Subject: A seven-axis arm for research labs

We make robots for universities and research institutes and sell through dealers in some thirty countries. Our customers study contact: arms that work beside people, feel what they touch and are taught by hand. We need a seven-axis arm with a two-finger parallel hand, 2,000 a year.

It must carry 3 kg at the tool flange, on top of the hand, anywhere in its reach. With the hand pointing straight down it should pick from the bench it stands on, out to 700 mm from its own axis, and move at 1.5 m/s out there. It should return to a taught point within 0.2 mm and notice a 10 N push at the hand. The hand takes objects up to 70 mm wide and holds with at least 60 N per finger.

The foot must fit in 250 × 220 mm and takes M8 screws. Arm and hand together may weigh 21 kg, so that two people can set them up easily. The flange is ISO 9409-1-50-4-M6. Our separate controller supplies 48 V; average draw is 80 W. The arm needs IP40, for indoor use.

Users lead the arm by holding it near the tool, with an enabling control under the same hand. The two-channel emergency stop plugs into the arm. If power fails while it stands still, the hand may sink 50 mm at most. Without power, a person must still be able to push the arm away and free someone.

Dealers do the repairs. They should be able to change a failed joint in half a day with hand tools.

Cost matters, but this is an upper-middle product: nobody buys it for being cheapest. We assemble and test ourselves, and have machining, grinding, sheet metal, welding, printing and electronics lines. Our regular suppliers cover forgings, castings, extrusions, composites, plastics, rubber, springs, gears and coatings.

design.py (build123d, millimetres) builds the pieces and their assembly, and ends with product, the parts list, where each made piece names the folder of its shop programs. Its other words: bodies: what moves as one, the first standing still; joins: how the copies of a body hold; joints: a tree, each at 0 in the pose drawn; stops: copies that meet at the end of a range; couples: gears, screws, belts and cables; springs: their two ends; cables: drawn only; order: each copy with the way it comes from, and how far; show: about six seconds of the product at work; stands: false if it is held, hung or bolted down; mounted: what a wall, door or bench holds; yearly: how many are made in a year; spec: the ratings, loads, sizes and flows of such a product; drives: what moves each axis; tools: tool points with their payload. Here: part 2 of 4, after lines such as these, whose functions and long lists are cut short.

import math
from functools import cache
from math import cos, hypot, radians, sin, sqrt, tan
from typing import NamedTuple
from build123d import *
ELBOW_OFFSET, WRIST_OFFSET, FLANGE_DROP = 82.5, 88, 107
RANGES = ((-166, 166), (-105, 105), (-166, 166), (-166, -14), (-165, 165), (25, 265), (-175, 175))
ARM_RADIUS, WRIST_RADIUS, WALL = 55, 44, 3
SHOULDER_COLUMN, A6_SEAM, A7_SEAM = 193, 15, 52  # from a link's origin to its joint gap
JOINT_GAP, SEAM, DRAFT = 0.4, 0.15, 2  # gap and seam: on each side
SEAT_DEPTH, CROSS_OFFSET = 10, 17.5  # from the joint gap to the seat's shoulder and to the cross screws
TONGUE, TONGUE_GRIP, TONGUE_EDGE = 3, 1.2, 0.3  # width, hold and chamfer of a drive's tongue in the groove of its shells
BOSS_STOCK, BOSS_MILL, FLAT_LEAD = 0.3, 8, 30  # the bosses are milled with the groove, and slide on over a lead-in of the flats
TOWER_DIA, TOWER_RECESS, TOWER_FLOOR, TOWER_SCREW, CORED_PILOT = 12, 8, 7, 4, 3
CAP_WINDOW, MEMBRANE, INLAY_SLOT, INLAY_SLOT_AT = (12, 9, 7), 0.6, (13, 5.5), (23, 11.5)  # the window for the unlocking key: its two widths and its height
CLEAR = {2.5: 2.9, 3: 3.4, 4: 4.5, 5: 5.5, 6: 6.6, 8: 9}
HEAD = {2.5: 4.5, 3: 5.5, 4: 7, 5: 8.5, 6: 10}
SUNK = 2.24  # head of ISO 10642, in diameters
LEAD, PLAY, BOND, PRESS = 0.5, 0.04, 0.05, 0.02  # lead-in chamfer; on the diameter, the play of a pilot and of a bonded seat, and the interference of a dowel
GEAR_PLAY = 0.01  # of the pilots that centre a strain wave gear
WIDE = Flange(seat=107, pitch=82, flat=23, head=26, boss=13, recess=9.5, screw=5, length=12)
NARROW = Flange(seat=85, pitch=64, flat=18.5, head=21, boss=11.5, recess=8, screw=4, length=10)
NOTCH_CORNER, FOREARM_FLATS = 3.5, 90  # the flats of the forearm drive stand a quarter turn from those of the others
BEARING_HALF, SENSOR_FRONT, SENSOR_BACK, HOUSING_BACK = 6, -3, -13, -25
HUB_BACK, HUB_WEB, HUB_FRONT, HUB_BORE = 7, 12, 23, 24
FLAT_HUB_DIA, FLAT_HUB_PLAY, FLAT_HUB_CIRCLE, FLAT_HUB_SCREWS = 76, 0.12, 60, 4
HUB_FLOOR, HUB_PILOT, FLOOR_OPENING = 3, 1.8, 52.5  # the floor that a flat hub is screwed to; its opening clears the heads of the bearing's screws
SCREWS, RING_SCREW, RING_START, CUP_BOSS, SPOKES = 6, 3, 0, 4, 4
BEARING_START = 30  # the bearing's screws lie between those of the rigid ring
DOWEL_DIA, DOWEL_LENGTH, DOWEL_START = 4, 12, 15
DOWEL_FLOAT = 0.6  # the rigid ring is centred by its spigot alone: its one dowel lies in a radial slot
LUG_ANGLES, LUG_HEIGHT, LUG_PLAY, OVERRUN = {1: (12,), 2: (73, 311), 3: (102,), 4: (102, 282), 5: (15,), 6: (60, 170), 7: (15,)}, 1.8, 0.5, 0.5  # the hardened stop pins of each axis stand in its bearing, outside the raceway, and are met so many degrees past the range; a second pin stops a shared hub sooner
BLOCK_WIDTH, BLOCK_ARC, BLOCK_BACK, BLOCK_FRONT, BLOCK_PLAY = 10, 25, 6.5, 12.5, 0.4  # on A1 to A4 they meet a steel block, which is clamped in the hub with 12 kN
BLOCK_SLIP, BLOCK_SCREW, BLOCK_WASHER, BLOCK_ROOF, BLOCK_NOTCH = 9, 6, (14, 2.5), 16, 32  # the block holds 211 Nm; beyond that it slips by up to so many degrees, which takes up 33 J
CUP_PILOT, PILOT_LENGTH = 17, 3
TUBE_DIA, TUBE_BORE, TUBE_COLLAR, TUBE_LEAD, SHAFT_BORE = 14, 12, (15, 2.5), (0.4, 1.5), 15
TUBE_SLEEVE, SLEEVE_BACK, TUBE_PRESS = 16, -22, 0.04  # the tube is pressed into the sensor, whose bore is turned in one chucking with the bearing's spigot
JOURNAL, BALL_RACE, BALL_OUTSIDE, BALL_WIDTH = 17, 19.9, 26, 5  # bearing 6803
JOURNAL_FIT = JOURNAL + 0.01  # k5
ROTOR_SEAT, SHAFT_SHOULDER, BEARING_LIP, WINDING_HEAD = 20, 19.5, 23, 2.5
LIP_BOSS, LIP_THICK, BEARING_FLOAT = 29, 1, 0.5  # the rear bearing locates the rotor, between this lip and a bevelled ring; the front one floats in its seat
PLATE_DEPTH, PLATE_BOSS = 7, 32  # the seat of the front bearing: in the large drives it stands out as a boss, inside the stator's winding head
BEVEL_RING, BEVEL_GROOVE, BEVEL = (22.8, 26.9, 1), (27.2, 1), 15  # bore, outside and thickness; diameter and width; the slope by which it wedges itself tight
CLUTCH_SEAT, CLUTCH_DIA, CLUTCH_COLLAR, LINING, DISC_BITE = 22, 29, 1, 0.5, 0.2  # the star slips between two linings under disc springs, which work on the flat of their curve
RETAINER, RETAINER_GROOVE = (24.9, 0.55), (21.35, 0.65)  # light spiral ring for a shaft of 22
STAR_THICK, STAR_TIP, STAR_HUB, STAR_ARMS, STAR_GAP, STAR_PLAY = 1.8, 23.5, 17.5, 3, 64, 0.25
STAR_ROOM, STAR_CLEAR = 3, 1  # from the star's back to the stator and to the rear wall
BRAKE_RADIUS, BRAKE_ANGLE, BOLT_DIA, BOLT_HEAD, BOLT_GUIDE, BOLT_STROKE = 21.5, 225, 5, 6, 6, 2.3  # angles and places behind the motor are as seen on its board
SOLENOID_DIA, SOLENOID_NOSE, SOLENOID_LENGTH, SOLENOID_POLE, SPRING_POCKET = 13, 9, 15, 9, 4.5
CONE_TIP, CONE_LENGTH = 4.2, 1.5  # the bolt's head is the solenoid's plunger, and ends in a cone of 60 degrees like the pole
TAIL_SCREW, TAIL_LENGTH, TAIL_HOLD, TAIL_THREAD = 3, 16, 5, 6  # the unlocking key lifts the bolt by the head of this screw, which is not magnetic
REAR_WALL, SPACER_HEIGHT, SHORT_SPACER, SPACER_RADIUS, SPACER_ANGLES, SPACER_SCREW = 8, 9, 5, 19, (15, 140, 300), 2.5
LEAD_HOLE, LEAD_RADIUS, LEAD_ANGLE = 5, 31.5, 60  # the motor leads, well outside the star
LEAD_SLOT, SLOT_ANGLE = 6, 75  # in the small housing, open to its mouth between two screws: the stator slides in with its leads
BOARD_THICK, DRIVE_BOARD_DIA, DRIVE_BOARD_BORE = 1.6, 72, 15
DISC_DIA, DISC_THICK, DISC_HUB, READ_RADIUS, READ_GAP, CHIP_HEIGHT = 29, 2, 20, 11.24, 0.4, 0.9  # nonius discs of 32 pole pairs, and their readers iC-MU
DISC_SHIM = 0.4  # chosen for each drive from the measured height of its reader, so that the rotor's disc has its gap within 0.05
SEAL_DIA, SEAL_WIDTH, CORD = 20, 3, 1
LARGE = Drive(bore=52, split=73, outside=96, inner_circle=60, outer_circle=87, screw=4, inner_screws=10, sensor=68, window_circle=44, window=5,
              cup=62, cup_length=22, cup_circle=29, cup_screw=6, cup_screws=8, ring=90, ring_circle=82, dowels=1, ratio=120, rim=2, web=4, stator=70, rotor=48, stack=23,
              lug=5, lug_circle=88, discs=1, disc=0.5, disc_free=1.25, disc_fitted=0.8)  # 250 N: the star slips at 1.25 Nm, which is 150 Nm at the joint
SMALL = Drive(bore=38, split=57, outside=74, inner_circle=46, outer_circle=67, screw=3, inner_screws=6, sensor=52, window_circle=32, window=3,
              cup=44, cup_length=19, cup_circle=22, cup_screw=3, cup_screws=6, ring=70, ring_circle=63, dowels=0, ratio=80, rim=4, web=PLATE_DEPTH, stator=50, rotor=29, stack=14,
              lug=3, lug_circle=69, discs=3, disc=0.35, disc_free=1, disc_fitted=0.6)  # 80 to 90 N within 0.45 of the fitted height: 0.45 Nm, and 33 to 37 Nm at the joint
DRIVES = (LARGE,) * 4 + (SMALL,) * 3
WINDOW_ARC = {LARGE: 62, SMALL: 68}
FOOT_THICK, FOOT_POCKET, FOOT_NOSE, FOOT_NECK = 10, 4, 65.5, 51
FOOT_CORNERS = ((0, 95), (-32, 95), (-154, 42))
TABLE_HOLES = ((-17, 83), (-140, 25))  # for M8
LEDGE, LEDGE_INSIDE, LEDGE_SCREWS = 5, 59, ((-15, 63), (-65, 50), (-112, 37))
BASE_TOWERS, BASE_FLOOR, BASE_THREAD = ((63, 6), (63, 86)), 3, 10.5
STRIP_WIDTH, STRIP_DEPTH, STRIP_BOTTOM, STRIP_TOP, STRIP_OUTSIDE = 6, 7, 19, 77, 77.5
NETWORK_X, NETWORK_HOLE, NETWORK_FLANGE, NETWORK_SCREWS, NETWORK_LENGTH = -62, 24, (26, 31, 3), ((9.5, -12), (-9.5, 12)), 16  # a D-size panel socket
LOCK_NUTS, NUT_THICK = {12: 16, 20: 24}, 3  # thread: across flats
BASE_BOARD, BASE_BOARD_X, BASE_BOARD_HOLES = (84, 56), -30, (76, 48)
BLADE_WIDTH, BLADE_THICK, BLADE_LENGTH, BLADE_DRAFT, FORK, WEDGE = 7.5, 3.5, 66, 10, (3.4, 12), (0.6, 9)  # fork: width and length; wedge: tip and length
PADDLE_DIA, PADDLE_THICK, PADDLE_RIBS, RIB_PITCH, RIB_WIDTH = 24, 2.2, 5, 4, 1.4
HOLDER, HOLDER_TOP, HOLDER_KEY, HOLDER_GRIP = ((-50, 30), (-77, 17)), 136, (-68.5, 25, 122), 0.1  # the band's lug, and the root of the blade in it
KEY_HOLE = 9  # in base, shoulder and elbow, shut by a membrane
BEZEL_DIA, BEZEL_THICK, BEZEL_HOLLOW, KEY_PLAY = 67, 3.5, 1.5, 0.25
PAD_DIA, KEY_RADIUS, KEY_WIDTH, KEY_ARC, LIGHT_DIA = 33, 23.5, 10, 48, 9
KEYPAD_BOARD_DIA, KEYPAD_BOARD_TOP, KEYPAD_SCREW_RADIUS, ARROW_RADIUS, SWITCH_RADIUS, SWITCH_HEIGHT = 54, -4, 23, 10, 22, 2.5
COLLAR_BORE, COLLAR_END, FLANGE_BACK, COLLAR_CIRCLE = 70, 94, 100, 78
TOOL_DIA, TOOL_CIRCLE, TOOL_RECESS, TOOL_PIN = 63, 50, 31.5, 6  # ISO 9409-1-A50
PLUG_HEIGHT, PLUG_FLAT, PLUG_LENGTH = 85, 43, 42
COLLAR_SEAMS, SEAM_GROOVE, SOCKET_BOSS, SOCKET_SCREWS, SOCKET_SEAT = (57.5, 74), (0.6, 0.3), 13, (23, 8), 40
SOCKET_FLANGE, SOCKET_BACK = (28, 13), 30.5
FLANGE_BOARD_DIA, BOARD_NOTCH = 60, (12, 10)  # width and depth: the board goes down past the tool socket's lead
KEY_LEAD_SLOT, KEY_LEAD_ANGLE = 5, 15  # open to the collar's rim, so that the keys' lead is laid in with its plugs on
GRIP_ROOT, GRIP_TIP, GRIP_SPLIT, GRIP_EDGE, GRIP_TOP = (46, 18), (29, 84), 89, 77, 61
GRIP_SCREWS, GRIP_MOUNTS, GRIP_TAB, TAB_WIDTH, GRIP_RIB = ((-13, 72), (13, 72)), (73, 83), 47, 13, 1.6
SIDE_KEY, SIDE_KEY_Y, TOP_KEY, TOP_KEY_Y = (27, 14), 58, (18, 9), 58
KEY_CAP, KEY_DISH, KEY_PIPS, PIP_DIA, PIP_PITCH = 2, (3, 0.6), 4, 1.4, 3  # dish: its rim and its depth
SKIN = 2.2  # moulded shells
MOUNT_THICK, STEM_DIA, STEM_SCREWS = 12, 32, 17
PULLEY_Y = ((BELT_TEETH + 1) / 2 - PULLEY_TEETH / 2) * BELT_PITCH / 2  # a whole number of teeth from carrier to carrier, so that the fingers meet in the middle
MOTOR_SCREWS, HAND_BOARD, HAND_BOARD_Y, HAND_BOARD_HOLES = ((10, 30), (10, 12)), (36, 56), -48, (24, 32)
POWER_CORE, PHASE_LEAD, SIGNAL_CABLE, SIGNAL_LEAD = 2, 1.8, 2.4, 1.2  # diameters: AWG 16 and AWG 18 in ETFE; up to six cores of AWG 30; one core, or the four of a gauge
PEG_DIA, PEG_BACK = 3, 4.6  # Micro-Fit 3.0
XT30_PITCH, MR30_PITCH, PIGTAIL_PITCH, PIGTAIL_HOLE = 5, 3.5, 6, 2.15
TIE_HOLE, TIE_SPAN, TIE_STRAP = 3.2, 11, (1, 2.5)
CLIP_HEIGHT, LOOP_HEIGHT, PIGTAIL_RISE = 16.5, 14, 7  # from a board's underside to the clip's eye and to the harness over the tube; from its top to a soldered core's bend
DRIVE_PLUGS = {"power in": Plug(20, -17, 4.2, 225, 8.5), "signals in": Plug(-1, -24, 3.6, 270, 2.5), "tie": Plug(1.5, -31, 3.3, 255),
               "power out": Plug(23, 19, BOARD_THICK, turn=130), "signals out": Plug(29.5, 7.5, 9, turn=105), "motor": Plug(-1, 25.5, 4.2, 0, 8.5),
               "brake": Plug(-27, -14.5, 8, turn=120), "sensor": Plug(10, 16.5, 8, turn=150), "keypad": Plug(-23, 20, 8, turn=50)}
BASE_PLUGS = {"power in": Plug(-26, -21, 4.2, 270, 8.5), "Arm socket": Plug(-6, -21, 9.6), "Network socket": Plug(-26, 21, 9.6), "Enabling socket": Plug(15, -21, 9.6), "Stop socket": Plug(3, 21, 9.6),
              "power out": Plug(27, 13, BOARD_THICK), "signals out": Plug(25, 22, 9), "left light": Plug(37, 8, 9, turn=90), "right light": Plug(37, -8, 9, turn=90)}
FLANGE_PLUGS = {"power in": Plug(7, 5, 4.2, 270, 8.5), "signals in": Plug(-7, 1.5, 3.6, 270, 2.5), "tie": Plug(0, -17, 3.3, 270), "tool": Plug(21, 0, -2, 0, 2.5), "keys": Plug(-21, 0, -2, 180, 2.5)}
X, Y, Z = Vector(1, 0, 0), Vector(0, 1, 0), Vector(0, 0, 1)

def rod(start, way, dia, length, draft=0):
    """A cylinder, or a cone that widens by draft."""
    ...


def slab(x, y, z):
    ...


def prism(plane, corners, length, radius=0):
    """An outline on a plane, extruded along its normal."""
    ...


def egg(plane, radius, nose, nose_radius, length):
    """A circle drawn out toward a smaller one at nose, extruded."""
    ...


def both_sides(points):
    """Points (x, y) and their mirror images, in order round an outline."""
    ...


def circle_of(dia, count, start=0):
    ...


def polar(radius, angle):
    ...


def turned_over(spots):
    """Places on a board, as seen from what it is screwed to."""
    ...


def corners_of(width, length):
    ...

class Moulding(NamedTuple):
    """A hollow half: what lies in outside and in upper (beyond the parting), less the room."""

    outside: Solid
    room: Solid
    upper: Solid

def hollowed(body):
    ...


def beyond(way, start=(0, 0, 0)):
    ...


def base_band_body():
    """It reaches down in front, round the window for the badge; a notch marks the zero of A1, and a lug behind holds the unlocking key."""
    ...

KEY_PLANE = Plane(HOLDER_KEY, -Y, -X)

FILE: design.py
def blade(start, end, grow=0):
    """The key's trapezoid section, along x, on z = 0."""
    foot, head = BLADE_WIDTH / 2 + grow, BLADE_WIDTH / 2 - BLADE_THICK * tan(radians(BLADE_DRAFT)) + grow
    return prism(Plane.YZ.offset(start), ((foot, -grow), (head, BLADE_THICK + grow), (-head, BLADE_THICK + grow), (-foot, -grow)), end - start)


def holder_slot():
    return KEY_PLANE.location * blade(-80, BLADE_LENGTH, -HOLDER_GRIP)


def make_base_band():
    return drilled(hollowed(base_band_body()), holder_slot())


def make_unlock_key():
    """Its forked wedge slides between a solenoid's back and the head of the bolt's tail screw, and holds the bolt out of the star."""
    centre, ramp = (2 - PADDLE_DIA / 2, 0), BLADE_LENGTH - WEDGE[1]
    shank, wedge = blade(-2, BLADE_LENGTH), prism(Plane.XZ.offset(-BLADE_WIDTH), ((ramp, BLADE_THICK), (BLADE_LENGTH, WEDGE[0]), (BLADE_LENGTH, BLADE_THICK)), 2 * BLADE_WIDTH)
    with BuildPart() as key:
        with BuildSketch(), Locations(centre):
            Circle(PADDLE_DIA / 2)
        extrude(amount=PADDLE_THICK, taper=DRAFT)
        with BuildSketch(Plane.XY.offset(PADDLE_THICK)):
            for y in ((n - (PADDLE_RIBS - 1) / 2) * RIB_PITCH for n in range(PADDLE_RIBS)):
                with Locations((centre[0], y)):
                    SlotOverall(2 * sqrt((PADDLE_DIA / 2 - 1.5) ** 2 - y * y), RIB_WIDTH)
        extrude(amount=1)
        add(shank)
        add(wedge, mode=Mode.SUBTRACT)
        with BuildSketch(), Locations((BLADE_LENGTH, 0)):
            SlotOverall(2 * FORK[1], FORK[0])
        extrude(amount=BLADE_THICK, taper=-1, mode=Mode.SUBTRACT)
    return key.part


# ================================================================ turned outlines
def broken(corners, size=LEAD):
    """An outline (radius, z), clockwise, with its outside corners chamfered."""
    points = []
    for before, corner, after in zip(corners[-1:] + corners, corners, corners[1:] + corners[:1]):
        a, b = Vector(before) - Vector(corner), Vector(after) - Vector(corner)
        shorter = min(a.length, b.length)
        cut = round(min(size, 0.4 * shorter, shorter - 0.5), 2)
        if a.cross(b).Z > 0 and corner[0] > 0 and cut >= 0.2:
            points += [(round(p.X, 4), round(p.Y, 4)) for p in (Vector(corner) + way.normalized() * cut for way in (a, b))]
        else:
            points.append(corner)
    return points


def stepped(front, outside, inside=None, size=LEAD):
    """The outline of a round piece. outside, inside: its steps from the front face, as (diameter, z at which the step ends)."""
    walk = lambda steps: [p for (dia, end), start in zip(steps, [front, *(z for _, z in steps)]) for p in ((dia / 2, start), (dia / 2, end))]
    return broken(walk(outside) + walk(inside or [(0, outside[-1][1])])[::-1], size)


def turned(outline):
    with BuildPart() as part:
        with BuildSketch(Plane.XZ):
            Polygon(*outline, align=None)
        revolve(axis=Axis.Z)
    return part.part


def ring(bore, outside, back, front, size=0.3):
    return turned(stepped(front, [(outside, back)], [(bore, back)] if bore else None, size))


def bores(spots, dia, start, end):
    """Holes along z, from one level to another."""
    return [rod((x, y, start), Z * (end - start), dia, abs(end - start)) for x, y in spots]


def drilled(blank, *holes):
    with BuildPart() as part:
        add(blank)
        for group in (group for group in holes if group != []):
            add(group, mode=Mode.SUBTRACT)
    return part.part


def sunk_holes(spots, screw, face, through):
    """Countersunk holes for ISO 10642 screws, from a face to the level through."""
    way = Z * math.copysign(1, through - face)
    cones = [Solid.make_cone(SUNK * screw / 2, screw / 2, (SUNK - 1) * screw / 2, Plane((x, y, face), z_dir=way)) for x, y in spots]
    return [cone.fuse(hole) for cone, hole in zip(cones, bores(spots, CLEAR[screw], face, through))]


# ================================================================ drives: pieces that are made
def thread_depth(flange):
    return flange.length - (flange.head - flange.flat) + 1.5


def notch_wall(flange):
    """Where a flat ends, leaving room for the shell's boss beside the cutter's corner."""
    return (flange.pitch - flange.boss) // 2 - NOTCH_CORNER


def flange_features(flange, start, end, turn=0):
    """The four flats that the shells' bosses bear on, and the threads for the cross screws."""
    reach, level = flange.seat / 2, math.copysign(CROSS_OFFSET, end)
    flats, threads = [], []
    for i, j in corners_of(2, 2):
        corners = [(i * x, j * y) for x, y in ((flange.face, notch_wall(flange)), (reach + 9, notch_wall(flange)), (reach + 9, reach + 9), (flange.face, reach + 9))]
        lead = [(i * (flange.face + x), j * (flange.flat_end + y)) for x, y in ((0, 0), polar(6, 90 + FLAT_LEAD), (3, 6), (3, 0))]
        flats += [prism(Plane.XY.offset(min(start, end)), outline, abs(end - start), radius) for outline, radius in ((corners, NOTCH_CORNER), (lead, 0))]
        threads.append(rod((i * flange.flat, j * flange.pitch / 2, level), X * -i, flange.screw, thread_depth(flange)))
    return [[tool.rotate(Axis.Z, turn) for tool in group] for group in (flats, threads)]


def ring_spots(d):
    return circle_of(d.ring_circle, SCREWS, RING_START)


def outer_spots(d):
    return circle_of(d.outer_circle, SCREWS, BEARING_START)


def inner_spots(d):
    return circle_of(d.inner_circle, d.inner_screws)


def cup_spots(d):
    return circle_of(d.cup_circle, d.cup_screws, 180 / d.cup_screws)


def dowel_spots(d):
    return circle_of(d.ring_circle, d.dowels, DOWEL_START)


def lug_spots(d):
    return [polar(d.lug_circle / 2, angle) for angle in sorted({angle for k, angles in LUG_ANGLES.items() if DRIVES[k - 1] is d for angle in angles})]


def motor_spots(d):
    """Twice as many holes as screws, so that the motor can be clocked."""
    return circle_of(d.ring_circle, 2 * SCREWS, RING_START)


SPACER_SPOTS = [polar(SPACER_RADIUS, angle) for angle in SPACER_ANGLES]
BRAKE_SPOT, LEAD_SPOT = polar(BRAKE_RADIUS, -BRAKE_ANGLE), polar(LEAD_RADIUS, -LEAD_ANGLE)
PILOT_BACK = SENSOR_BACK - PILOT_LENGTH
HUB_TURNS = {1: 0, 5: 180, 7: -135}  # of the hub against its housing, with the axis at zero
FLAT_HUB_SPOTS = circle_of(FLAT_HUB_CIRCLE, FLAT_HUB_SCREWS, 45)
HOUSING_THREAD = 9.5


def gear_housing_outline(d, flange):
    outside = [(d.outside + 5, TONGUE - SEAT_DEPTH), (flange.seat - PLAY, -SEAT_DEPTH), (flange.body, HOUSING_BACK)]
    inside = [(d.outside, -BEARING_HALF), (d.split + 2, -BEARING_HALF - 1), (d.room, HOUSING_BACK + 0.8 * CORD), (d.room + 2.8 * CORD, HOUSING_BACK)]
    return stepped(-0.5, outside, inside, TONGUE_EDGE)


def gear_housing(d, flange, turn=0):
    return drilled(turned(gear_housing_outline(d, flange)), *flange_features(flange, -SEAT_DEPTH, HOUSING_BACK, turn),
                   bores(outer_spots(d), d.screw, -BEARING_HALF, -BEARING_HALF - HOUSING_THREAD), bores(ring_spots(d), RING_SCREW, HOUSING_BACK, HOUSING_BACK + HOUSING_THREAD),
                   bores(dowel_spots(d), DOWEL_DIA - PRESS, HOUSING_BACK, HOUSING_BACK + DOWEL_LENGTH / 2 + 1))


def hub_outline(d, flange=None):
    back = [(d.split - 2, BEARING_HALF), (d.bore - PLAY, BEARING_HALF - 3)]
    if not flange:
        return stepped(HUB_WEB, [(FLAT_HUB_DIA - FLAT_HUB_PLAY, HUB_BACK), *back], [(HUB_BORE, BEARING_HALF - 3)])
    return stepped(HUB_FRONT, [(flange.body, SEAT_DEPTH), (flange.seat - PLAY, HUB_BACK), *back], [(flange.pitch - 10, HUB_WEB), (HUB_BORE, BEARING_HALF - 3)], TONGUE_EDGE)


def stop_arc(k):
    """The way of the stop pin of axis k on its hub: radius, start and sweep."""
    d, (low, high) = DRIVES[k - 1], RANGES[k - 1]
    return d.lug_circle / 2, LUG_ANGLES[k][0] - HUB_TURNS[k] - high - OVERRUN, high - low + 2 * OVERRUN


STOP_DEPTH = LUG_HEIGHT + 0.3


def stop_way(k):
    """On the small hubs, what this groove leaves standing is the lug."""
    with BuildSketch(Plane.XY.offset(HUB_BACK)) as way:
        with BuildLine(mode=Mode.PRIVATE) as arc:
            CenterArc((0, 0), *stop_arc(k))
        SlotArc(arc.edge(), DRIVES[k - 1].lug + LUG_PLAY)
    return way.sketch.face()


BLOCK_RADIUS, BLOCK_ANGLE = LARGE.lug_circle / 2, LUG_ANGLES[1][0] + 180
BLOCK_SPOT = polar(BLOCK_RADIUS, BLOCK_ANGLE)


def block_sector(width, arc, corner):
    """A piece of the stop pin's circle, about the stop block's middle."""
    with BuildSketch() as sector:
        with BuildLine():
            inner, outer = (CenterArc((0, 0), BLOCK_RADIUS + side * width / 2, BLOCK_ANGLE - arc / 2, arc) for side in (-1, 1))
            Line(inner @ 0, outer @ 0)
            Line(inner @ 1, outer @ 1)
        make_face()
        fillet(sector.vertices(), corner)
    return sector.sketch.face()


def block_pocket():
    return block_sector(BLOCK_WIDTH + BLOCK_PLAY, BLOCK_ARC + 2 * BLOCK_SLIP + 2, 2.7).moved(Pos(0, 0, HUB_BACK))


def block_slot():
    with BuildSketch(Plane.XY.offset(BLOCK_FRONT)) as slot:
        with BuildLine(mode=Mode.PRIVATE) as arc:
            CenterArc((0, 0), BLOCK_RADIUS, BLOCK_ANGLE - BLOCK_SLIP - 1, 2 * BLOCK_SLIP + 2)
        SlotArc(arc.edge(), BLOCK_SCREW + 0.4)
    return slot.sketch.face()


def block_room():
    """The pocket in which the stop block slips, the slot for its screw, and the notch for its washer."""
    notch = slab((BLOCK_RADIUS - 14, BLOCK_RADIUS + 10), (-BLOCK_NOTCH / 2, BLOCK_NOTCH / 2), (BLOCK_ROOF, HUB_FRONT)).rotate(Axis.Z, BLOCK_ANGLE)
    return [Solid.extrude(block_pocket(), Z * (BLOCK_FRONT - HUB_BACK)), Solid.extrude(block_slot(), Z * (BLOCK_ROOF - BLOCK_FRONT)), notch]


def stop_block_outline():
    """Its ends are hollowed to the pin."""
    radius, start, sweep = stop_arc(1)
    sector = block_sector(BLOCK_WIDTH, BLOCK_ARC, 1.5)
    with BuildSketch() as outline:
        add(sector)
        with Locations(polar(radius, start), polar(radius, start + sweep)):
            Circle(LARGE.lug / 2 + 0.1, mode=Mode.SUBTRACT)
    return outline.sketch.face().moved(Pos(0, 0, BLOCK_BACK))


def make_stop_block():
    outline = stop_block_outline()
    with BuildPart() as block:
        extrude(outline, BLOCK_FRONT - BLOCK_BACK, dir=Z)
    return drilled(block.part, bores([BLOCK_SPOT], BLOCK_SCREW, BLOCK_BACK, BLOCK_FRONT))


def hub(k, flange=None):
    d = DRIVES[k - 1]
    features = flange_features(flange, SEAT_DEPTH, HUB_FRONT) if flange else [bores(FLAT_HUB_SPOTS, 4, HUB_WEB, HUB_BACK)]
    features += block_room() if d is LARGE else []
    return drilled(turned(hub_outline(d, flange)), *features, bores(inner_spots(d), CLEAR[d.screw], HUB_WEB, BEARING_HALF), Solid.extrude(stop_way(k), Z * STOP_DEPTH))


def sensor_outline(d):
    """One spigot centres it in the main bearing, the other centres the flexspline and runs on as a sleeve for the cable tube."""
    return stepped(SENSOR_FRONT, [(d.bore - GEAR_PLAY, -BEARING_HALF), (d.sensor, SENSOR_BACK), (CUP_PILOT - GEAR_PLAY, PILOT_BACK), (TUBE_SLEEVE, SLEEVE_BACK)], [(TUBE_DIA - TUBE_PRESS, SLEEVE_BACK)], 0.3)


def sensor_window(d):
    with BuildSketch(Plane.XY.offset(SENSOR_BACK)) as window:
        with BuildLine(mode=Mode.PRIVATE) as arc:
            CenterArc((0, 0), d.window_circle / 2, 45 - WINDOW_ARC[d] / 2, WINDOW_ARC[d])
        SlotArc(arc.edge(), d.window)
    return window.sketch.face()


def torque_sensor(d):
    """Hub and rim, joined by four spokes that carry the strain gauges."""
    blank = drilled(turned(sensor_outline(d)), bores(inner_spots(d), d.screw, -BEARING_HALF, SENSOR_BACK), bores(cup_spots(d), d.cup_screw, SENSOR_FRONT, SENSOR_BACK))
    window = Solid.extrude(sensor_window(d), Z * (SENSOR_FRONT - SENSOR_BACK))
    with BuildPart() as sensor:
        add(blank)
        with PolarLocations(0, SPOKES):
            add(window, mode=Mode.SUBTRACT)
    return sensor.part


def bearing_plate_outline(d):
    outside = [(d.ring + 3, d.flange_front), (d.stator - 2 * GEAR_PLAY, d.web_back)] + [(PLATE_BOSS, d.plate_back)] * (d.web < PLATE_DEPTH)
    return stepped(d.ring_back + 2, outside, [(d.ring, d.ring_back), (BEARING_LIP, d.plate_back + BALL_WIDTH + BEARING_FLOAT), (BALL_OUTSIDE, d.plate_back)])


def bearing_plate(d):
    return drilled(turned(bearing_plate_outline(d)), bores(ring_spots(d), CLEAR[RING_SCREW], d.ring_back, d.flange_front))

def motor_housing_outline(d):
    inside = [(d.stator, d.stator_back), (d.stator - 1, d.wall_front), (CLUTCH_DIA + 2, d.collar_room), (BALL_OUTSIDE, d.wall_back), (BEARING_LIP, d.wall_back - LIP_THICK)]
    return stepped(d.flange_front, [(d.ring, d.plate_back), (d.stator + 5, d.wall_back), (LIP_BOSS, d.wall_back - LIP_THICK)], inside)


def bevel_flank(dia):
    """A point of the sloping flank of the bevelled ring and its groove, over the bearing's face."""
    return dia / 2, round(BEVEL_RING[2] - 0.05 - (dia - BALL_OUTSIDE) / 2 * tan(radians(BEVEL)), 3)


def bevel_groove(d):
    """Its outline, from the mouth of the sloping flank."""
    mouth, floor = ((r, d.journal_front + z) for r, z in map(bevel_flank, (BALL_OUTSIDE - 1, BEVEL_GROOVE[0])))
    return [mouth, floor, (floor[0], floor[1] - BEVEL_GROOVE[1]), (mouth[0], floor[1] - BEVEL_GROOVE[1])]


def lead_way(d):
    """A hole through the rear wall of the large housing, and a slot down the side of the small one."""
    if d is LARGE:
        return rod((*LEAD_SPOT, d.wall_back), Z, LEAD_HOLE, REAR_WALL)
    return slab((0, d.ring), (-LEAD_SLOT / 2, LEAD_SLOT / 2), (d.stator_back, d.flange_front)).rotate(Axis.Z, -SLOT_ANGLE)


def motor_housing(d):
    wall = d.wall_back, d.wall_front
    return drilled(turned(motor_housing_outline(d)), turned(bevel_groove(d)), bores(motor_spots(d), CLEAR[RING_SCREW], d.flange_front, d.plate_back), bores(turned_over(SPACER_SPOTS), SPACER_SCREW, *wall),
                   lead_way(d), bores([BRAKE_SPOT], BOLT_DIA, *wall), bores([BRAKE_SPOT], SOLENOID_NOSE, d.wall_back, d.wall_front - BOLT_GUIDE))


def rotor_shaft_outline(d, stock=0):
    """stock: left on the journals for grinding."""
    journal, end, collar = JOURNAL_FIT + stock, d.shaft_end, d.star_back - LINING
    outside = [(journal, d.plate_back), (ROTOR_SEAT - BOND, d.stator_back + WINDING_HEAD), (CLUTCH_SEAT - PLAY, collar),
               (CLUTCH_DIA, collar - CLUTCH_COLLAR), (SHAFT_SHOULDER, d.journal_front), (journal, end)]
    return stepped(HOUSING_BACK - SEAL_WIDTH - 0.7, outside, [(SHAFT_BORE, end)], 0.3)


def retainer_groove(d):
    """Diameter, back and front."""
    front = d.retainer_back + RETAINER[1]
    return RETAINER_GROOVE[0], front - RETAINER_GROOVE[1], front


def turned_groove(dia, back, front):
    return ring(dia, dia + 4, back, front, 0)


def rotor_shaft(d):
    return drilled(turned(rotor_shaft_outline(d)), turned_groove(*retainer_groove(d)))


def cable_tube_outline(d, ground=True):
    """Its collar stops on the torque sensor, and the lip seal slides on over the cone at its rear end. Before grinding it is as thick as the collar."""
    collar, bore, (ease_in, cone), under = TUBE_COLLAR[0] / 2, TUBE_BORE / 2, TUBE_LEAD, SLEEVE_BACK - TUBE_COLLAR[1]
    outside, front, rear = TUBE_DIA / 2 if ground else collar, TUBE_DIA / 2 - 0.3, TUBE_DIA / 2 - ease_in
    shoulders = [(outside, SLEEVE_BACK), (collar, SLEEVE_BACK), (collar, under), (outside, under)] * ground
    return [(bore + 0.3, SENSOR_FRONT), (front, SENSOR_FRONT), (outside, SENSOR_FRONT - outside + front), *shoulders, (outside, d.tube_end + cone * (outside - rear) / ease_in),
            (rear, d.tube_end), (bore + 0.3, d.tube_end), (bore, d.tube_end + 0.3), (bore, SENSOR_FRONT - 0.3)]


def make_large_gear_housing():
    return gear_housing(LARGE, WIDE)


def make_forearm_gear_housing():
    return gear_housing(SMALL, WIDE, FOREARM_FLATS)


def make_small_gear_housing():
    return gear_housing(SMALL, NARROW)


def make_large_hub():
    return hub(1, WIDE)


def make_forearm_hub():
    return hub(5, WIDE)


def make_flat_hub():
    return hub(7)


def make_large_torque_sensor():
    return torque_sensor(LARGE)


def make_small_torque_sensor():
    return torque_sensor(SMALL)


def make_large_bearing_plate():
    return bearing_plate(LARGE)


def make_small_bearing_plate():
    return bearing_plate(SMALL)


def make_large_motor_housing():
    return motor_housing(LARGE)


def make_small_motor_housing():
    return motor_housing(SMALL)


def make_large_rotor_shaft():
    return rotor_shaft(LARGE)


def make_small_rotor_shaft():
    return rotor_shaft(SMALL)


def make_large_cable_tube():
    return turned(cable_tube_outline(LARGE))


def make_small_cable_tube():
    return turned(cable_tube_outline(SMALL))


def make_brake_star():
    """Three arms with hollow flanks for the bolt. It is free on its seat, and only the clutch turns it."""
    with BuildPart() as star:
        with BuildSketch():
            Circle(STAR_TIP)
            with BuildLine(mode=Mode.PRIVATE) as gap:
                CenterArc((0, 0), BRAKE_RADIUS, -BRAKE_ANGLE - STAR_GAP / 2, STAR_GAP)
            with PolarLocations(0, STAR_ARMS):
                SlotArc(gap.edge(), 2 * (BRAKE_RADIUS - STAR_HUB), mode=Mode.SUBTRACT)
            Circle((CLUTCH_SEAT + STAR_PLAY) / 2, mode=Mode.SUBTRACT)
        extrude(amount=STAR_THICK)
    return star.part


BOLT_SHOULDER = BOLT_GUIDE + STAR_CLEAR + STAR_THICK
BOLT_LENGTH = BOLT_SHOULDER + REAR_WALL - BOLT_GUIDE + SOLENOID_POLE - BOLT_STROKE
PLUNGER = BOLT_HEAD - 0.1
BOLT_OUTLINE = [*stepped(0, [(BOLT_DIA - 0.1, -BOLT_SHOULDER), (PLUNGER, -BOLT_LENGTH)], size=0.3)[:-4], (PLUNGER / 2, CONE_LENGTH - BOLT_LENGTH), (CONE_TIP / 2, -BOLT_LENGTH), (0, -BOLT_LENGTH), (0, 0)]
SPRING_DIA, SPRING_WIRE, SPRING_COILS, SPRING_FREE, SPRING_FITTED = 4, 0.3, 9, 10.4, SPRING_POCKET + BOLT_STROKE  # 0.65 N, and 1.1 N with the bolt drawn back


def make_brake_bolt():
    """Of soft armature steel, as it carries the solenoid's flux; only the tip that the star strikes is case-hardened."""
    return drilled(turned(BOLT_OUTLINE), rod(-Z * BOLT_LENGTH, Z, TAIL_SCREW, TAIL_THREAD))


def make_brake_spring():
    with BuildPart() as spring:
        with BuildSketch():
            Circle(SPRING_DIA / 2)
            Circle(SPRING_DIA / 2 - SPRING_WIRE, mode=Mode.SUBTRACT)
        extrude(amount=SPRING_FITTED)
    return spring.part


def tie_spots(tie):
    return [(tie.x + x, tie.y + y) for x, y in circle_of(TIE_SPAN, 2, tie.heading + 90)]


def pigtail_spots(plug):
    """The holes into which the two power cores are soldered."""
    return [(plug.x + x, plug.y + y) for x, y in circle_of(PIGTAIL_PITCH, 2, plug.turn)]


def make_drive_board():
    with BuildPart() as board:
        with BuildSketch():
            Circle(DRIVE_BOARD_DIA / 2)
            Circle(DRIVE_BOARD_BORE / 2, mode=Mode.SUBTRACT)
            with Locations(*turned_over([BRAKE_SPOT])):
                Circle(SOLENOID_DIA / 2 + 0.5, mode=Mode.SUBTRACT)
            with PolarLocations(LEAD_RADIUS + LEAD_HOLE, 1, LEAD_ANGLE):
                SlotCenterToCenter(2 * LEAD_HOLE, LEAD_HOLE + 2, mode=Mode.SUBTRACT)
            with Locations(*SPACER_SPOTS):
                Circle(2.7 / 2, mode=Mode.SUBTRACT)
            with Locations(*tie_spots(DRIVE_PLUGS["tie"])):
                Circle(TIE_HOLE / 2, mode=Mode.SUBTRACT)
            with Locations(*pigtail_spots(DRIVE_PLUGS["power out"])):
                Circle(PIGTAIL_HOLE / 2, mode=Mode.SUBTRACT)
        extrude(amount=BOARD_THICK)
    return board.part


# ================================================================ drives: bought pieces
def main_inner_ring(d):
    return drilled(ring(d.bore, d.split - 0.2, -BEARING_HALF, BEARING_HALF, LEAD), bores(inner_spots(d), CLEAR[d.screw], -BEARING_HALF, BEARING_HALF))


def main_outer_ring(d):
    """It is hardened and thin beside the stop pin, which therefore slips in and is bonded with retaining compound."""
    return drilled(ring(d.split - 0.1, d.outside, -BEARING_HALF, BEARING_HALF), bores(outer_spots(d), CLEAR[d.screw], -BEARING_HALF, BEARING_HALF),
                   bores(outer_spots(d), HEAD[d.screw] + 0.5, BEARING_HALF, BEARING_HALF - 4), bores(lug_spots(d), d.lug + BOND, BEARING_HALF, HUB_BACK + LUG_HEIGHT - DOWEL_LENGTH))


def flexspline(d):
    boss, rim, bore, floor = (d.window_circle - d.window) / 2, d.cup / 2, CUP_PILOT / 2, SENSOR_BACK - CUP_BOSS
    outline = [(bore, SENSOR_BACK), (boss, SENSOR_BACK), (boss, floor + 2.2), (rim - 1, floor + 2.2), (rim, floor + 1.2), (rim, d.ring_back + 0.5),
               (rim - 0.6, d.ring_back + 0.5), (rim - 0.6, floor + 1), (rim - 1.2, floor + 1.6), (boss, floor + 1.6), (boss, floor), (bore, floor)]
    return drilled(turned(outline), bores(cup_spots(d), CLEAR[d.cup_screw], SENSOR_BACK, floor))


def circular_spline(d):
    outline = stepped(HOUSING_BACK + 2.5, [(d.room - GEAR_PLAY, HOUSING_BACK), (d.ring - GEAR_PLAY, d.ring_back)], [(d.cup + 0.2, d.ring_back)])
    blank = drilled(turned(outline), bores(ring_spots(d), CLEAR[RING_SCREW], HOUSING_BACK, d.ring_back))
    if not d.dowels:
        return blank
    with BuildPart() as spline:
        add(blank)
        with BuildSketch(Plane.XY.offset(d.ring_back)), PolarLocations(d.ring_circle / 2, d.dowels, DOWEL_START):
            SlotCenterToCenter(DOWEL_FLOAT, DOWEL_DIA + PRESS)
        extrude(amount=HOUSING_BACK - d.ring_back, mode=Mode.SUBTRACT)
    return spline.part


def wave_generator(d):
    front, back = HOUSING_BACK - 0.5, d.plate_back + BALL_WIDTH
    return turned(stepped(front, [(d.cup - 1.4, d.ring_back + 1), (SHAFT_SHOULDER, back)], [(SEAL_DIA, front - SEAL_WIDTH), (JOURNAL - 0.03, back)], 0.3))


def stator(d):
    return ring(d.rotor + 1, d.stator - BOND, d.stator_back, d.stator_front)


def rotor(d):
    return ring(ROTOR_SEAT, d.rotor, d.stator_back + WINDING_HEAD, d.stator_front - WINDING_HEAD)


def disc_spring(d):
    """The rim of the first presses on the lining, and the bore of the last on the retaining ring, into which it is drawn a little."""
    bore, rim, top = CLUTCH_SEAT / 2 + 0.1, CLUTCH_DIA / 2, d.disc_drawn
    return turned([(bore, top), (rim, d.disc), (rim, 0), (bore, top - d.disc)])


def make_bevelled_ring():
    """z = 0 on the bearing's outer ring."""
    bore, outside, thick = BEVEL_RING
    return turned([(bore / 2, thick), (BALL_OUTSIDE / 2 - 0.05 / tan(radians(BEVEL)), thick), bevel_flank(outside), (outside / 2, 0), (bore / 2, 0)])


def make_motor_disc():
    """z = 0 on the motor's rear wall. Its hub stops on the shim behind the bearing, and its tracks face the board's underside."""
    face = READ_GAP + CHIP_HEIGHT - SHORT_SPACER
    return turned(stepped(-DISC_SHIM, [(SHAFT_SHOULDER, face + DISC_THICK), (DISC_DIA, face)], [(JOURNAL_FIT + BOND, face)], 0.3))


DISC_END = LARGE.tube_end - LARGE.wall_back
DISC_SCREW, DISC_SCREW_ANGLE = DISC_END + 3, 180  # a driver reaches it over the bridge


def make_link_disc():
    """z = 0 on the motor's rear wall. Its tracks face the board's top: it is slid down on to a feeler gauge on its reader, and locked there by its set screw."""
    face = -SHORT_SPACER - BOARD_THICK - CHIP_HEIGHT - READ_GAP
    blank = turned(stepped(face, [(DISC_DIA, face - DISC_THICK), (DISC_HUB, DISC_END)], [(TUBE_DIA + PLAY / 2, DISC_END)], 0.3))
    return drilled(blank, rod(Z * DISC_SCREW, X, 3, DISC_HUB))


def gauge_foil(d):
    """It also shuts the sensor's windows against the gear's grease."""
    return ring(TUBE_DIA + 2, d.bore - 1, SENSOR_FRONT, SENSOR_FRONT + 0.3)


def o_ring(d):
    with BuildPart() as seal:
        Torus((d.room + CORD) / 2, CORD / 2)
    return seal.part


def make_solenoid():
    """z = 0 at its shoulder. The bolt is its plunger; the spring lies in a pocket behind the hollow cone of the pole, round the bolt's tail screw."""
    nose, pole, bore = REAR_WALL - BOLT_GUIDE, -SOLENOID_POLE, BOLT_HEAD + 0.2
    can = turned(stepped(nose, [(SOLENOID_NOSE - BOND, 0), (SOLENOID_DIA, -SOLENOID_LENGTH)], [(CLEAR[TAIL_SCREW], -SOLENOID_LENGTH)], 0.3))
    rim = pole + CONE_LENGTH * (bore - CONE_TIP) / (PLUNGER - CONE_TIP)
    return drilled(can, turned([(0, nose), (bore / 2 + 0.3, nose), (bore / 2, nose - 0.3), (bore / 2, rim), (CONE_TIP / 2, pole), (CONE_TIP / 2, pole - SPRING_POCKET), (0, pole - SPRING_POCKET)]))


def spacer(height):
    with BuildPart() as part:
        with BuildSketch():
            RegularPolygon(4.5 / 2, 6, major_radius=False)
        extrude(amount=height)
        add(rod((0, 0, 0), -Z, SPACER_SCREW, 5))
        add(rod(Z * height, -Z, SPACER_SCREW, height - 1), mode=Mode.SUBTRACT)
    return part.part


def make_cable_clip():
    """z = 0 on the board, which it holds like a screw. The harness runs along x through its eye."""
    eye = CLIP_HEIGHT - BOARD_THICK
    with BuildPart() as clip:
        add(rod((0, 0, 0), Z, HEAD[SPACER_SCREW], eye - 2))
        add(rod((0, 0, 0), -Z, SPACER_SCREW, 5))
        with BuildSketch(Plane.YZ), Locations((0, eye)):
            RectangleRounded(9.6, 4.8, 1.5)
            Rectangle(7.2, SIGNAL_CABLE + 0.1, mode=Mode.SUBTRACT)
        extrude(amount=1.25, both=True)
    return clip.part


def make_cable_tie():
    """z = 0 on the underside of its board. The harness runs along x through it."""
    inside, high = TIE_SPAN - TIE_STRAP[0], DRIVE_PLUGS["tie"].z + SIGNAL_CABLE / 2 + 0.1
    with BuildPart() as tie:
        with BuildSketch(Plane.YZ), Locations((0, high / 2)):
            RectangleRounded(inside + 2 * TIE_STRAP[0], high + 2 * TIE_STRAP[0], TIE_STRAP[0])
            Rectangle(inside, high, mode=Mode.SUBTRACT)
        extrude(amount=TIE_STRAP[1] / 2, both=True)
    return tie.part


def make_membrane_plug():
    """z = 0 on the shell."""
    return drilled(ring(0, KEY_HOLE + 0.3, -WALL, 0), rod(-Z * MEMBRANE, -Z, BLADE_WIDTH, WALL))


def screw(outline, key, top, depth):
    blank = turned(outline)
    with BuildPart() as part:
        add(blank)
        with BuildSketch(Plane.XY.offset(top)):
            RegularPolygon(key / 2, 6, major_radius=False)
        extrude(amount=-depth, mode=Mode.SUBTRACT)
    return part.part


def cap_screw(d, length):
    """ISO 4762."""
    r, head = d / 2, HEAD[d] / 2
    return screw([(0, d), (head - 0.1 * d, d), (head, 0.9 * d), (head, 0), (r, 0), (r, 0.12 * d - length), (0.76 * r, -length), (0, -length)], {2.5: 2, 3: 2.5, 4: 3, 5: 4, 6: 5}[d], d, 0.55 * d)


def sunk_screw(d, length):
    """ISO 10642."""
    r = d / 2
    return screw([(0, 0), (SUNK * r, 0), (r, r - SUNK * r), (r, 0.1 * d - length), (0.8 * r, -length), (0, -length)], {3: 2, 4: 2.5, 5: 3}[d], 0, 0.44 * d)


def button_screw(d, length):
    """ISO 7380."""
    r, height = d / 2, 0.55 * d
    return screw([(0, height), (0.8 * r, height), (1.45 * r, 0.65 * height), (1.9 * r, 0.15 * height), (1.9 * r, 0), (r, 0), (r, 0.12 * d - length), (0.76 * r, -length), (0, -length)], 2, height, 0.35 * d)


def set_screw(d, length):
    """ISO 4026."""
    r = d / 2
    return screw([(0, 0), (r, 0), (r, 0.12 * d - length), (0.77 * r, -length), (0, -length)], r, 0, 0.78 * d)


def tapping_screw(d, length):
    r = d / 2
    return screw([(0, 0.83 * d), (1.25 * r, 0.83 * d), (1.9 * r, 0.45 * d), (1.9 * r, 0), (r, 0), (r, 0.8 * d - length), (0.2 * r, -length), (0, -length)], 0.65 * d, 0.83 * d, 0.45 * d)


# ================================================================ foot
BASE_BOARD_SPOTS = [(BASE_BOARD_X + x, y) for x, y in corners_of(*BASE_BOARD_HOLES)]
FOOT_SCREW_SPOTS = [(y, BASE_TOWERS[0][1]) for y in (BASE_TOWERS[0][0], -BASE_TOWERS[0][0])]


def foot_outline():
    with BuildSketch() as outline:
        Circle(FOOT_NOSE)
        Rectangle(2 * FOOT_NOSE, 2 * FOOT_NECK, mode=Mode.INTERSECT)
        Polygon(*both_sides(FOOT_CORNERS), align=None)
        fillet(outline.vertices().filter_by(lambda v: abs(v.Y) > 1), 4)
    return outline.sketch


def foot_pocket():
    with BuildSketch() as pocket:
        Polygon(*both_sides(((52, 22), (32, 44), (-30, 46), (-112, 26))), align=None)
        fillet(pocket.vertices(), 10)
    return pocket.sketch


def make_foot_plate():
    outline, pocket = foot_outline(), foot_pocket()
    with BuildPart() as plate:
        extrude(outline, FOOT_THICK, dir=Z)
        extrude(pocket.moved(Pos(0, 0, FOOT_THICK)), FOOT_POCKET, dir=-Z, mode=Mode.SUBTRACT)
    return drilled(plate.part, bores(both_sides(TABLE_HOLES), CLEAR[8], 0, FOOT_THICK), sunk_holes(both_sides(LEDGE_SCREWS), 5, 0, FOOT_THICK),
                   bores(BASE_BOARD_SPOTS, SPACER_SCREW, 0, FOOT_THICK), [rod((0, y, z), -X, TOWER_SCREW, BASE_THREAD) for y, z in FOOT_SCREW_SPOTS])


def flat_board(size, holes, plug=None):
    with BuildPart() as board:
        with BuildSketch():
            RectangleRounded(*size, 3)
            if plug:
                with Locations(plug.peg):
                    Circle(PEG_DIA / 2, mode=Mode.SUBTRACT)
            with Locations(*holes):
                Circle(2.7 / 2, mode=Mode.SUBTRACT)
        extrude(amount=BOARD_THICK)
    return board.part


def make_base_board():
    return drilled(flat_board(BASE_BOARD, corners_of(*BASE_BOARD_HOLES)), bores(pigtail_spots(BASE_PLUGS["power out"]), PIGTAIL_HOLE, 0, BOARD_THICK))


def make_light_strip():
    with BuildPart() as strip:
        Box(STRIP_WIDTH, STRIP_DEPTH, STRIP_TOP - STRIP_BOTTOM - 2 * BOND)
        fillet(strip.faces().sort_by(Axis.Y)[-1].edges(), 1.5)
    return strip.part


def round_socket(thread, collar, out, mouth):
    """z = 0 on the wall."""
    return turned([(0, 2), (mouth / 2, 2), (mouth / 2, out), (mouth / 2 + 1.5, out), (mouth / 2 + 1.5, 3), (collar / 2, 3), (collar / 2, 0), (thread / 2, 0), (thread / 2, -9), (0, -9)])


def lock_nut(thread):
    with BuildPart() as nut:
        with BuildSketch():
            RegularPolygon(LOCK_NUTS[thread] / 2, 6, major_radius=False)
            Circle(thread / 2, mode=Mode.SUBTRACT)
        extrude(amount=NUT_THICK)
    return nut.part


def make_network_socket():
    """z = 0 on the wall, behind which its flange lies."""
    with BuildPart() as socket:
        with BuildSketch(Plane.XY.offset(-WALL)):
            RectangleRounded(*NETWORK_FLANGE[:2], 3.5)
        extrude(amount=-NETWORK_FLANGE[2])
        add(rod(Z, -Z, NETWORK_HOLE - 0.4, NETWORK_LENGTH + 1))
    return drilled(socket.part, slab((-6, 6), (-4, 4), (-12, 3)), slab((-3, 3), (-7, -4), (-12, 3)), bores(NETWORK_SCREWS, 3, -WALL, -WALL - NETWORK_FLANGE[2]))


# ================================================================ keypad: z = 0 on the top of the wrist, x toward its front
KEYPAD_SPOTS = circle_of(2 * KEYPAD_SCREW_RADIUS, 4, 45)
KEYPAD_SWITCHES = circle_of(2 * ARROW_RADIUS, 4) + circle_of(2 * SWITCH_RADIUS, 4)


def key_outlines(grow):
    with BuildSketch() as keys:
        Circle(PAD_DIA / 2 + grow)
        with BuildLine(mode=Mode.PRIVATE) as arc:
            CenterArc((0, 0), KEY_RADIUS, -KEY_ARC / 2, KEY_ARC)
        with PolarLocations(0, 4):
            SlotArc(arc.edge(), KEY_WIDTH + 2 * grow)
    return keys.sketch


@cache
def keypad_bezel_body():
    keys = key_outlines(KEY_PLAY)
    outline = egg(Plane.XY.offset(-1), BEZEL_DIA / 2, (20, 0), 17, 1).faces().sort_by(Axis.Z)[0]
    with BuildPart() as outside:
        extrude(outline, 2.2, dir=Z, taper=2)
        extrude(outside.faces().sort_by(Axis.Z)[-1], BEZEL_THICK - 1.2, taper=25)
        add(rod(Z * (KEYPAD_BOARD_TOP - 1), Z, BEZEL_DIA - 12, -KEYPAD_BOARD_TOP + 0.5))
    posts = [rod((x, y, KEYPAD_BOARD_TOP), Z, 4.6, 7, 1).cut(rod((x, y, 1.5), -Z, 1.6, 6.5, 1)) for x, y in KEYPAD_SPOTS]
    with BuildPart() as room:
        add(rod(Z * BEZEL_HOLLOW, -Z, BEZEL_DIA - 7, 8, 3))
        extrude(keys, BEZEL_THICK + 1, dir=Z)
        add(posts, mode=Mode.SUBTRACT)
    return Moulding(outside.part, room.part, beyond(Z).fuse(*posts))


def make_keypad_bezel():
    return hollowed(keypad_bezel_body())


def make_keypad_keys():
    """One mat with the direction pad, the four rim keys, and a plunger over each switch."""
    keys, under = key_outlines(0), BEZEL_HOLLOW - 1
    with BuildPart() as mat:
        add(rod(Z * under, Z, BEZEL_DIA - 7.6, 1))
        extrude(keys.moved(Pos(0, 0, BEZEL_HOLLOW)), BEZEL_THICK - BEZEL_HOLLOW + 0.7, dir=Z)
        fillet(mat.edges().group_by(Axis.Z)[-1], 0.6)
        add(bores(KEYPAD_SWITCHES, 3, under, KEYPAD_BOARD_TOP + SWITCH_HEIGHT + KEY_PLAY))
        add(bores(KEYPAD_SPOTS, 7.4, under, KEYPAD_BOARD_TOP))  # sleeves, clamped between bezel and board
    return drilled(mat.part, bores(KEYPAD_SPOTS, 5.2, KEYPAD_BOARD_TOP, BEZEL_HOLLOW), bores([(0, 0)], LIGHT_DIA - 0.4, 0, BEZEL_THICK + 1))


def make_keypad_light():
    """The mat is stretched over it, and lies on its collar."""
    return turned(stepped(BEZEL_THICK + 0.8, [(LIGHT_DIA, BEZEL_HOLLOW - 1), (LIGHT_DIA + 2, BEZEL_HOLLOW - 2)], size=0.3))


def round_board(dia, holes, hole):
    with BuildPart() as board:
        with BuildSketch():
            Circle(dia / 2)
            with Locations(*holes):
                Circle(hole / 2, mode=Mode.SUBTRACT)
        extrude(amount=BOARD_THICK)
    return board.part


def make_keypad_board():
    return round_board(KEYPAD_BOARD_DIA, KEYPAD_SPOTS, 2.2)


# ================================================================ collar, tool flange and grip: z along A7 from the wrist centre, y toward the grip
COLLAR_SPOTS = circle_of(COLLAR_CIRCLE, 6)
TOOL_SPOTS, TOOL_PIN_SPOT = circle_of(TOOL_CIRCLE, 4), circle_of(TOOL_CIRCLE, 1, 45)
FLANGE_BOARD_SPOTS, FLANGE_BOARD_MOUNTS = circle_of(TOOL_CIRCLE, 2, -45), circle_of(TOOL_CIRCLE, 2, 45)  # as seen from the flange and from the board
COLLAR_FLOOR, SPIGOT_END = A7_SEAM + HUB_WEB, COLLAR_END - 1.8
COLLAR_OUTLINE = stepped(COLLAR_END, [(2 * WRIST_RADIUS, A7_SEAM + JOINT_GAP)], [(COLLAR_BORE + 4, COLLAR_END - 2), (COLLAR_BORE, COLLAR_FLOOR + HUB_FLOOR), (FLOOR_OPENING, COLLAR_FLOOR), (FLAT_HUB_DIA, A7_SEAM + JOINT_GAP)])
TOOL_FLANGE_OUTLINE = stepped(FLANGE_DROP, [(TOOL_DIA, FLANGE_BACK), (2 * WRIST_RADIUS, COLLAR_END), (COLLAR_BORE + 4 - PLAY, SPIGOT_END)], [(TOOL_RECESS, FLANGE_DROP - 6), (12, FLANGE_DROP - 9), (38, SPIGOT_END)])
COLLAR_THREAD, PLUG_THREAD = 8, 8  # the socket is an M8 round connector
SOCKET_SPOTS = [(x, -SOCKET_SEAT, PLUG_HEIGHT + z) for x, z in corners_of(*SOCKET_SCREWS)]
COLLAR_GROOVES = [(2 * (WRIST_RADIUS - SEAM_GROOVE[1]), z - SEAM_GROOVE[0] / 2, z + SEAM_GROOVE[0] / 2) for z in COLLAR_SEAMS]


def make_collar():
    slot = slab((-KEY_LEAD_SLOT / 2, KEY_LEAD_SLOT / 2), (0, WRIST_RADIUS + 1), (PLUG_HEIGHT - KEY_LEAD_SLOT / 2, COLLAR_END)).rotate(Axis.Z, KEY_LEAD_ANGLE)
    return drilled(turned(COLLAR_OUTLINE), [turned_groove(*groove) for groove in COLLAR_GROOVES], bores(FLAT_HUB_SPOTS, CLEAR[4], COLLAR_FLOOR, COLLAR_FLOOR + HUB_FLOOR),
                   bores(COLLAR_SPOTS, 3, COLLAR_END, COLLAR_END - COLLAR_THREAD), rod(Z * PLUG_HEIGHT, -Y, SOCKET_BOSS, 50),
                   [rod(spot, -Y, HEAD[2.5] + 0.5, 5) for spot in SOCKET_SPOTS], [rod(spot, Y, CLEAR[2.5], 10) for spot in SOCKET_SPOTS],
                   [rod((0, WRIST_RADIUS + 1, z), -Y, 3, 12) for z in GRIP_MOUNTS], slot)


def make_tool_socket():
    """In the collar's frame. Its flange lies in the collar's bore."""
    wide, high = (size / 2 for size in SOCKET_FLANGE)
    with BuildPart() as socket:
        add(slab((-wide, wide), (-SOCKET_BACK, -PLUG_FLAT), (PLUG_HEIGHT - high, PLUG_HEIGHT + high)))
        add(rod((0, 0, 0), Z, COLLAR_BORE, COLLAR_END), mode=Mode.INTERSECT)
        add(rod((0, -SOCKET_BACK, PLUG_HEIGHT), -Y, SOCKET_BOSS - 0.2, PLUG_FLAT + 3 - SOCKET_BACK))
        add(rod((0, -SOCKET_BACK, PLUG_HEIGHT), -Y, PLUG_THREAD, PLUG_FLAT + 9 - SOCKET_BACK))
    return drilled(socket.part, rod((0, -PLUG_FLAT - 2, PLUG_HEIGHT), -Y, 5, 8), [rod(spot, Y, 2.5, 10) for spot in SOCKET_SPOTS])

def make_tool_flange():
    return drilled(turned(TOOL_FLANGE_OUTLINE), bores(TOOL_SPOTS, 6, FLANGE_DROP, COLLAR_END - 2), bores(TOOL_PIN_SPOT, TOOL_PIN, FLANGE_DROP, COLLAR_END - 2),
                   bores(COLLAR_SPOTS, CLEAR[3], FLANGE_BACK, COLLAR_END), bores(COLLAR_SPOTS, 6, FLANGE_BACK, FLANGE_BACK - 3.2), bores(FLANGE_BOARD_SPOTS, SPACER_SCREW, SPIGOT_END, SPIGOT_END + 7))


def make_flange_board():
    notch = prism(Plane((0, FLANGE_BOARD_DIA / 2, 0)), corners_of(BOARD_NOTCH[0], 2 * BOARD_NOTCH[1]), BOARD_THICK, 4)
    return drilled(round_board(FLANGE_BOARD_DIA, FLANGE_BOARD_MOUNTS, 2.7), notch, bores(tie_spots(FLANGE_PLUGS["tie"]), TIE_HOLE, 0, BOARD_THICK))


GRIP_SLANT = Vector(GRIP_TIP[1] - GRIP_ROOT[1], GRIP_ROOT[0] - GRIP_TIP[0], 0).normalized()
GRIP_RIDGE, GRIP_BORE = WRIST_RADIUS + 2, 2 * WRIST_RADIUS + 0.1


def side_key_plane(side):
    x = GRIP_ROOT[0] - (SIDE_KEY_Y - GRIP_ROOT[1]) * GRIP_SLANT.Y / GRIP_SLANT.X
    normal = Vector(side * GRIP_SLANT.X, GRIP_SLANT.Y, 0)
    return Plane((side * x, SIDE_KEY_Y, GRIP_SPLIT), Z.cross(normal), normal)


def top_key_plane():
    run, rise = GRIP_TIP[1] - 1 - GRIP_RIDGE, GRIP_EDGE - GRIP_TOP
    return Plane((0, TOP_KEY_Y, GRIP_TOP + rise * (TOP_KEY_Y - GRIP_RIDGE) / run), X, (0, rise, -run))


def grip_loft(rows):
    """Outlines (z, root, tip, inset), ruled."""
    with BuildPart() as part:
        for z, root, tip, inset in rows:
            with BuildSketch(Plane.XY.offset(z)) as outline:
                Polygon(*((x, y) for y, x in both_sides(((root[1] + inset, root[0] - 1.3 * inset), (tip[1] - inset, tip[0] - 0.8 * inset)))), align=None)
                fillet(outline.vertices().group_by(Axis.Y)[-1], 8 - inset / 2)
                fillet(outline.vertices().group_by(Axis.Y)[0], 2)
        loft(ruled=True)
    return part.part.solid()


def key_block(plane, size, start, end, grow=0):
    with BuildPart() as block:
        with BuildSketch(plane.offset(start)):
            RectangleRounded(size[0] + 2 * grow, size[1] + 2 * grow, size[1] / 2.5 + grow)
        extrude(amount=end - start)
    return block.part.solid()


def side_key_openings():
    return [key_block(side_key_plane(side), SIDE_KEY, -4, 2, -1.5) for side in (1, -1)]


def grip_seat():
    """The face on the collar, and the holes in the tab."""
    return rod(Z * GRIP_TOP, Z, GRIP_BORE, 50).fuse(*(rod((0, WRIST_RADIUS - 1, z), Y, CLEAR[3], GRIP_TAB - WRIST_RADIUS + 2) for z in GRIP_MOUNTS))


@cache
def grip_top_body():
    ridge = ((24, GRIP_ROOT[1]), (22, GRIP_RIDGE))
    outside = grip_loft(((GRIP_SPLIT + 1, GRIP_ROOT, GRIP_TIP, -0.1), (GRIP_EDGE, GRIP_ROOT, GRIP_TIP, 1), (GRIP_TOP, *ridge, 0)))
    room = grip_loft(((GRIP_SPLIT + 2, GRIP_ROOT, GRIP_TIP, SKIN - 0.2), (GRIP_EDGE + 1.5, GRIP_ROOT, GRIP_TIP, SKIN + 1), (GRIP_TOP + SKIN, *ridge, 0.4)))
    bosses = [rod((x, y, GRIP_SPLIT), -Z, 6, 25, 1).cut(rod((x, y, GRIP_SPLIT - 9), Z, 2.1, 10, 1)) for x, y in GRIP_SCREWS]
    window = prism(Plane.XY.offset(GRIP_TOP), [(x, y + TOP_KEY_Y) for x, y in corners_of(TOP_KEY[0] - 3, TOP_KEY[1] - 3)], 12, 1.5)
    return Moulding(outside, room.cut(*bosses).fuse(*side_key_openings(), window, rod(Z * (GRIP_TOP - 3), Z, GRIP_BORE, 60, 0.7)), beyond(-Z, Z * GRIP_SPLIT))


@cache
def grip_bottom_body():
    outside = grip_loft(((GRIP_SPLIT - 1, GRIP_ROOT, GRIP_TIP, -0.1), (FLANGE_BACK - 2, GRIP_ROOT, GRIP_TIP, 0.6), (FLANGE_BACK, GRIP_ROOT, GRIP_TIP, 2.2)))
    room = grip_loft(((GRIP_SPLIT - 2, GRIP_ROOT, GRIP_TIP, SKIN - 0.2), (FLANGE_BACK - SKIN, GRIP_ROOT, GRIP_TIP, SKIN + 0.6)))
    towers = [rod((x, y, GRIP_SPLIT), Z, 9, 12, 1) for x, y in GRIP_SCREWS]
    recesses = [rod((x, y, GRIP_SPLIT + 2.5), Z, 6, 12, 1).fuse(rod((x, y, GRIP_SPLIT - 1), Z, 3.2, 4, 1.5)) for x, y in GRIP_SCREWS]
    floor, top, tip, middle = FLANGE_BACK - 1, GRIP_MOUNTS[0] - 4, GRIP_TIP[1] - 1.7, (Align.CENTER, Align.MIN)
    slope = prism(Plane.YZ.offset(-TAB_WIDTH), ((GRIP_TAB + 1, top), (GRIP_TAB + 15, GRIP_SPLIT), (tip + 1, GRIP_SPLIT), (tip + 1, top - 1), (GRIP_TAB + 1, top - 1)), 2 * TAB_WIDTH)
    with BuildPart() as tab:  # screwed to the collar, with two ribs that carry a hand's pull from the tip
        with BuildSketch(Plane.XY.offset(floor)):
            with Locations((0, GRIP_TAB - 8)):
                Rectangle(TAB_WIDTH, tip - GRIP_TAB + 8, align=middle)
            with Locations((0, GRIP_TAB + 0.3)):
                Rectangle(TAB_WIDTH - 2 * GRIP_RIB, tip, align=middle, mode=Mode.SUBTRACT)
        extrude(amount=top - floor, taper=0.6)
        add(slope, mode=Mode.SUBTRACT)
    return Moulding(outside.cut(*recesses).fuse(tab.part), room.cut(*towers, tab.part).fuse(*side_key_openings()), beyond(Z, Z * GRIP_SPLIT).fuse(tab.part))


def make_grip_top():
    return hollowed(grip_top_body())


def make_grip_bottom():
    return drilled(hollowed(grip_bottom_body()), grip_seat())


def push_key(size, body):
    cap = key_block(Plane.XY, size, 0, KEY_CAP)
    with BuildPart() as key:
        add(cap)
        fillet(key.edges().group_by(Axis.Z)[-1], 1)
        add(body)
    return key.part


def make_side_key():
    return drilled(push_key(SIDE_KEY, key_block(Plane.XY, SIDE_KEY, -7, 0, -1.6)), key_block(Plane.XY, SIDE_KEY, KEY_CAP - KEY_DISH[1], KEY_CAP, -KEY_DISH[0]))


def make_top_key():
    cap = push_key(TOP_KEY, slab((-6, 6), (-0.5, 2.2), (-5, 0)))
    with BuildPart() as key:
        add(cap)
        with BuildSketch(Plane.XY.offset(KEY_CAP)), GridLocations(PIP_PITCH, 0, KEY_PIPS, 1):
            Circle(PIP_DIA / 2)
        extrude(amount=0.4, taper=30)
    return key.part


def make_hand_plug():
    return turned([(0, PLUG_LENGTH), (3, PLUG_LENGTH), (4.5, PLUG_LENGTH - 12), (5.5, PLUG_LENGTH - 16), (5.5, 14), (6.5, 13), (6.5, 3), (PLUG_THREAD / 2, 3), (PLUG_THREAD / 2, 10.5), (0, 10.5)])


# ================================================================ hand: z from the tool flange toward the fingertips, the fingers slide along y
STEM_SPOTS = corners_of(STEM_SCREWS, STEM_SCREWS)
MOTOR_SPOTS = [(side * x, PULLEY_Y - back) for x, back in MOTOR_SCREWS for side in (1, -1)]
HAND_BOARD_SPOTS, HAND_BOARD_MOUNTS = corners_of(*HAND_BOARD_HOLES)[::2], corners_of(*HAND_BOARD_HOLES)[1::2]  # as seen from the plate and from the board
MOUNT_SPOTS = TOOL_SPOTS[::2]
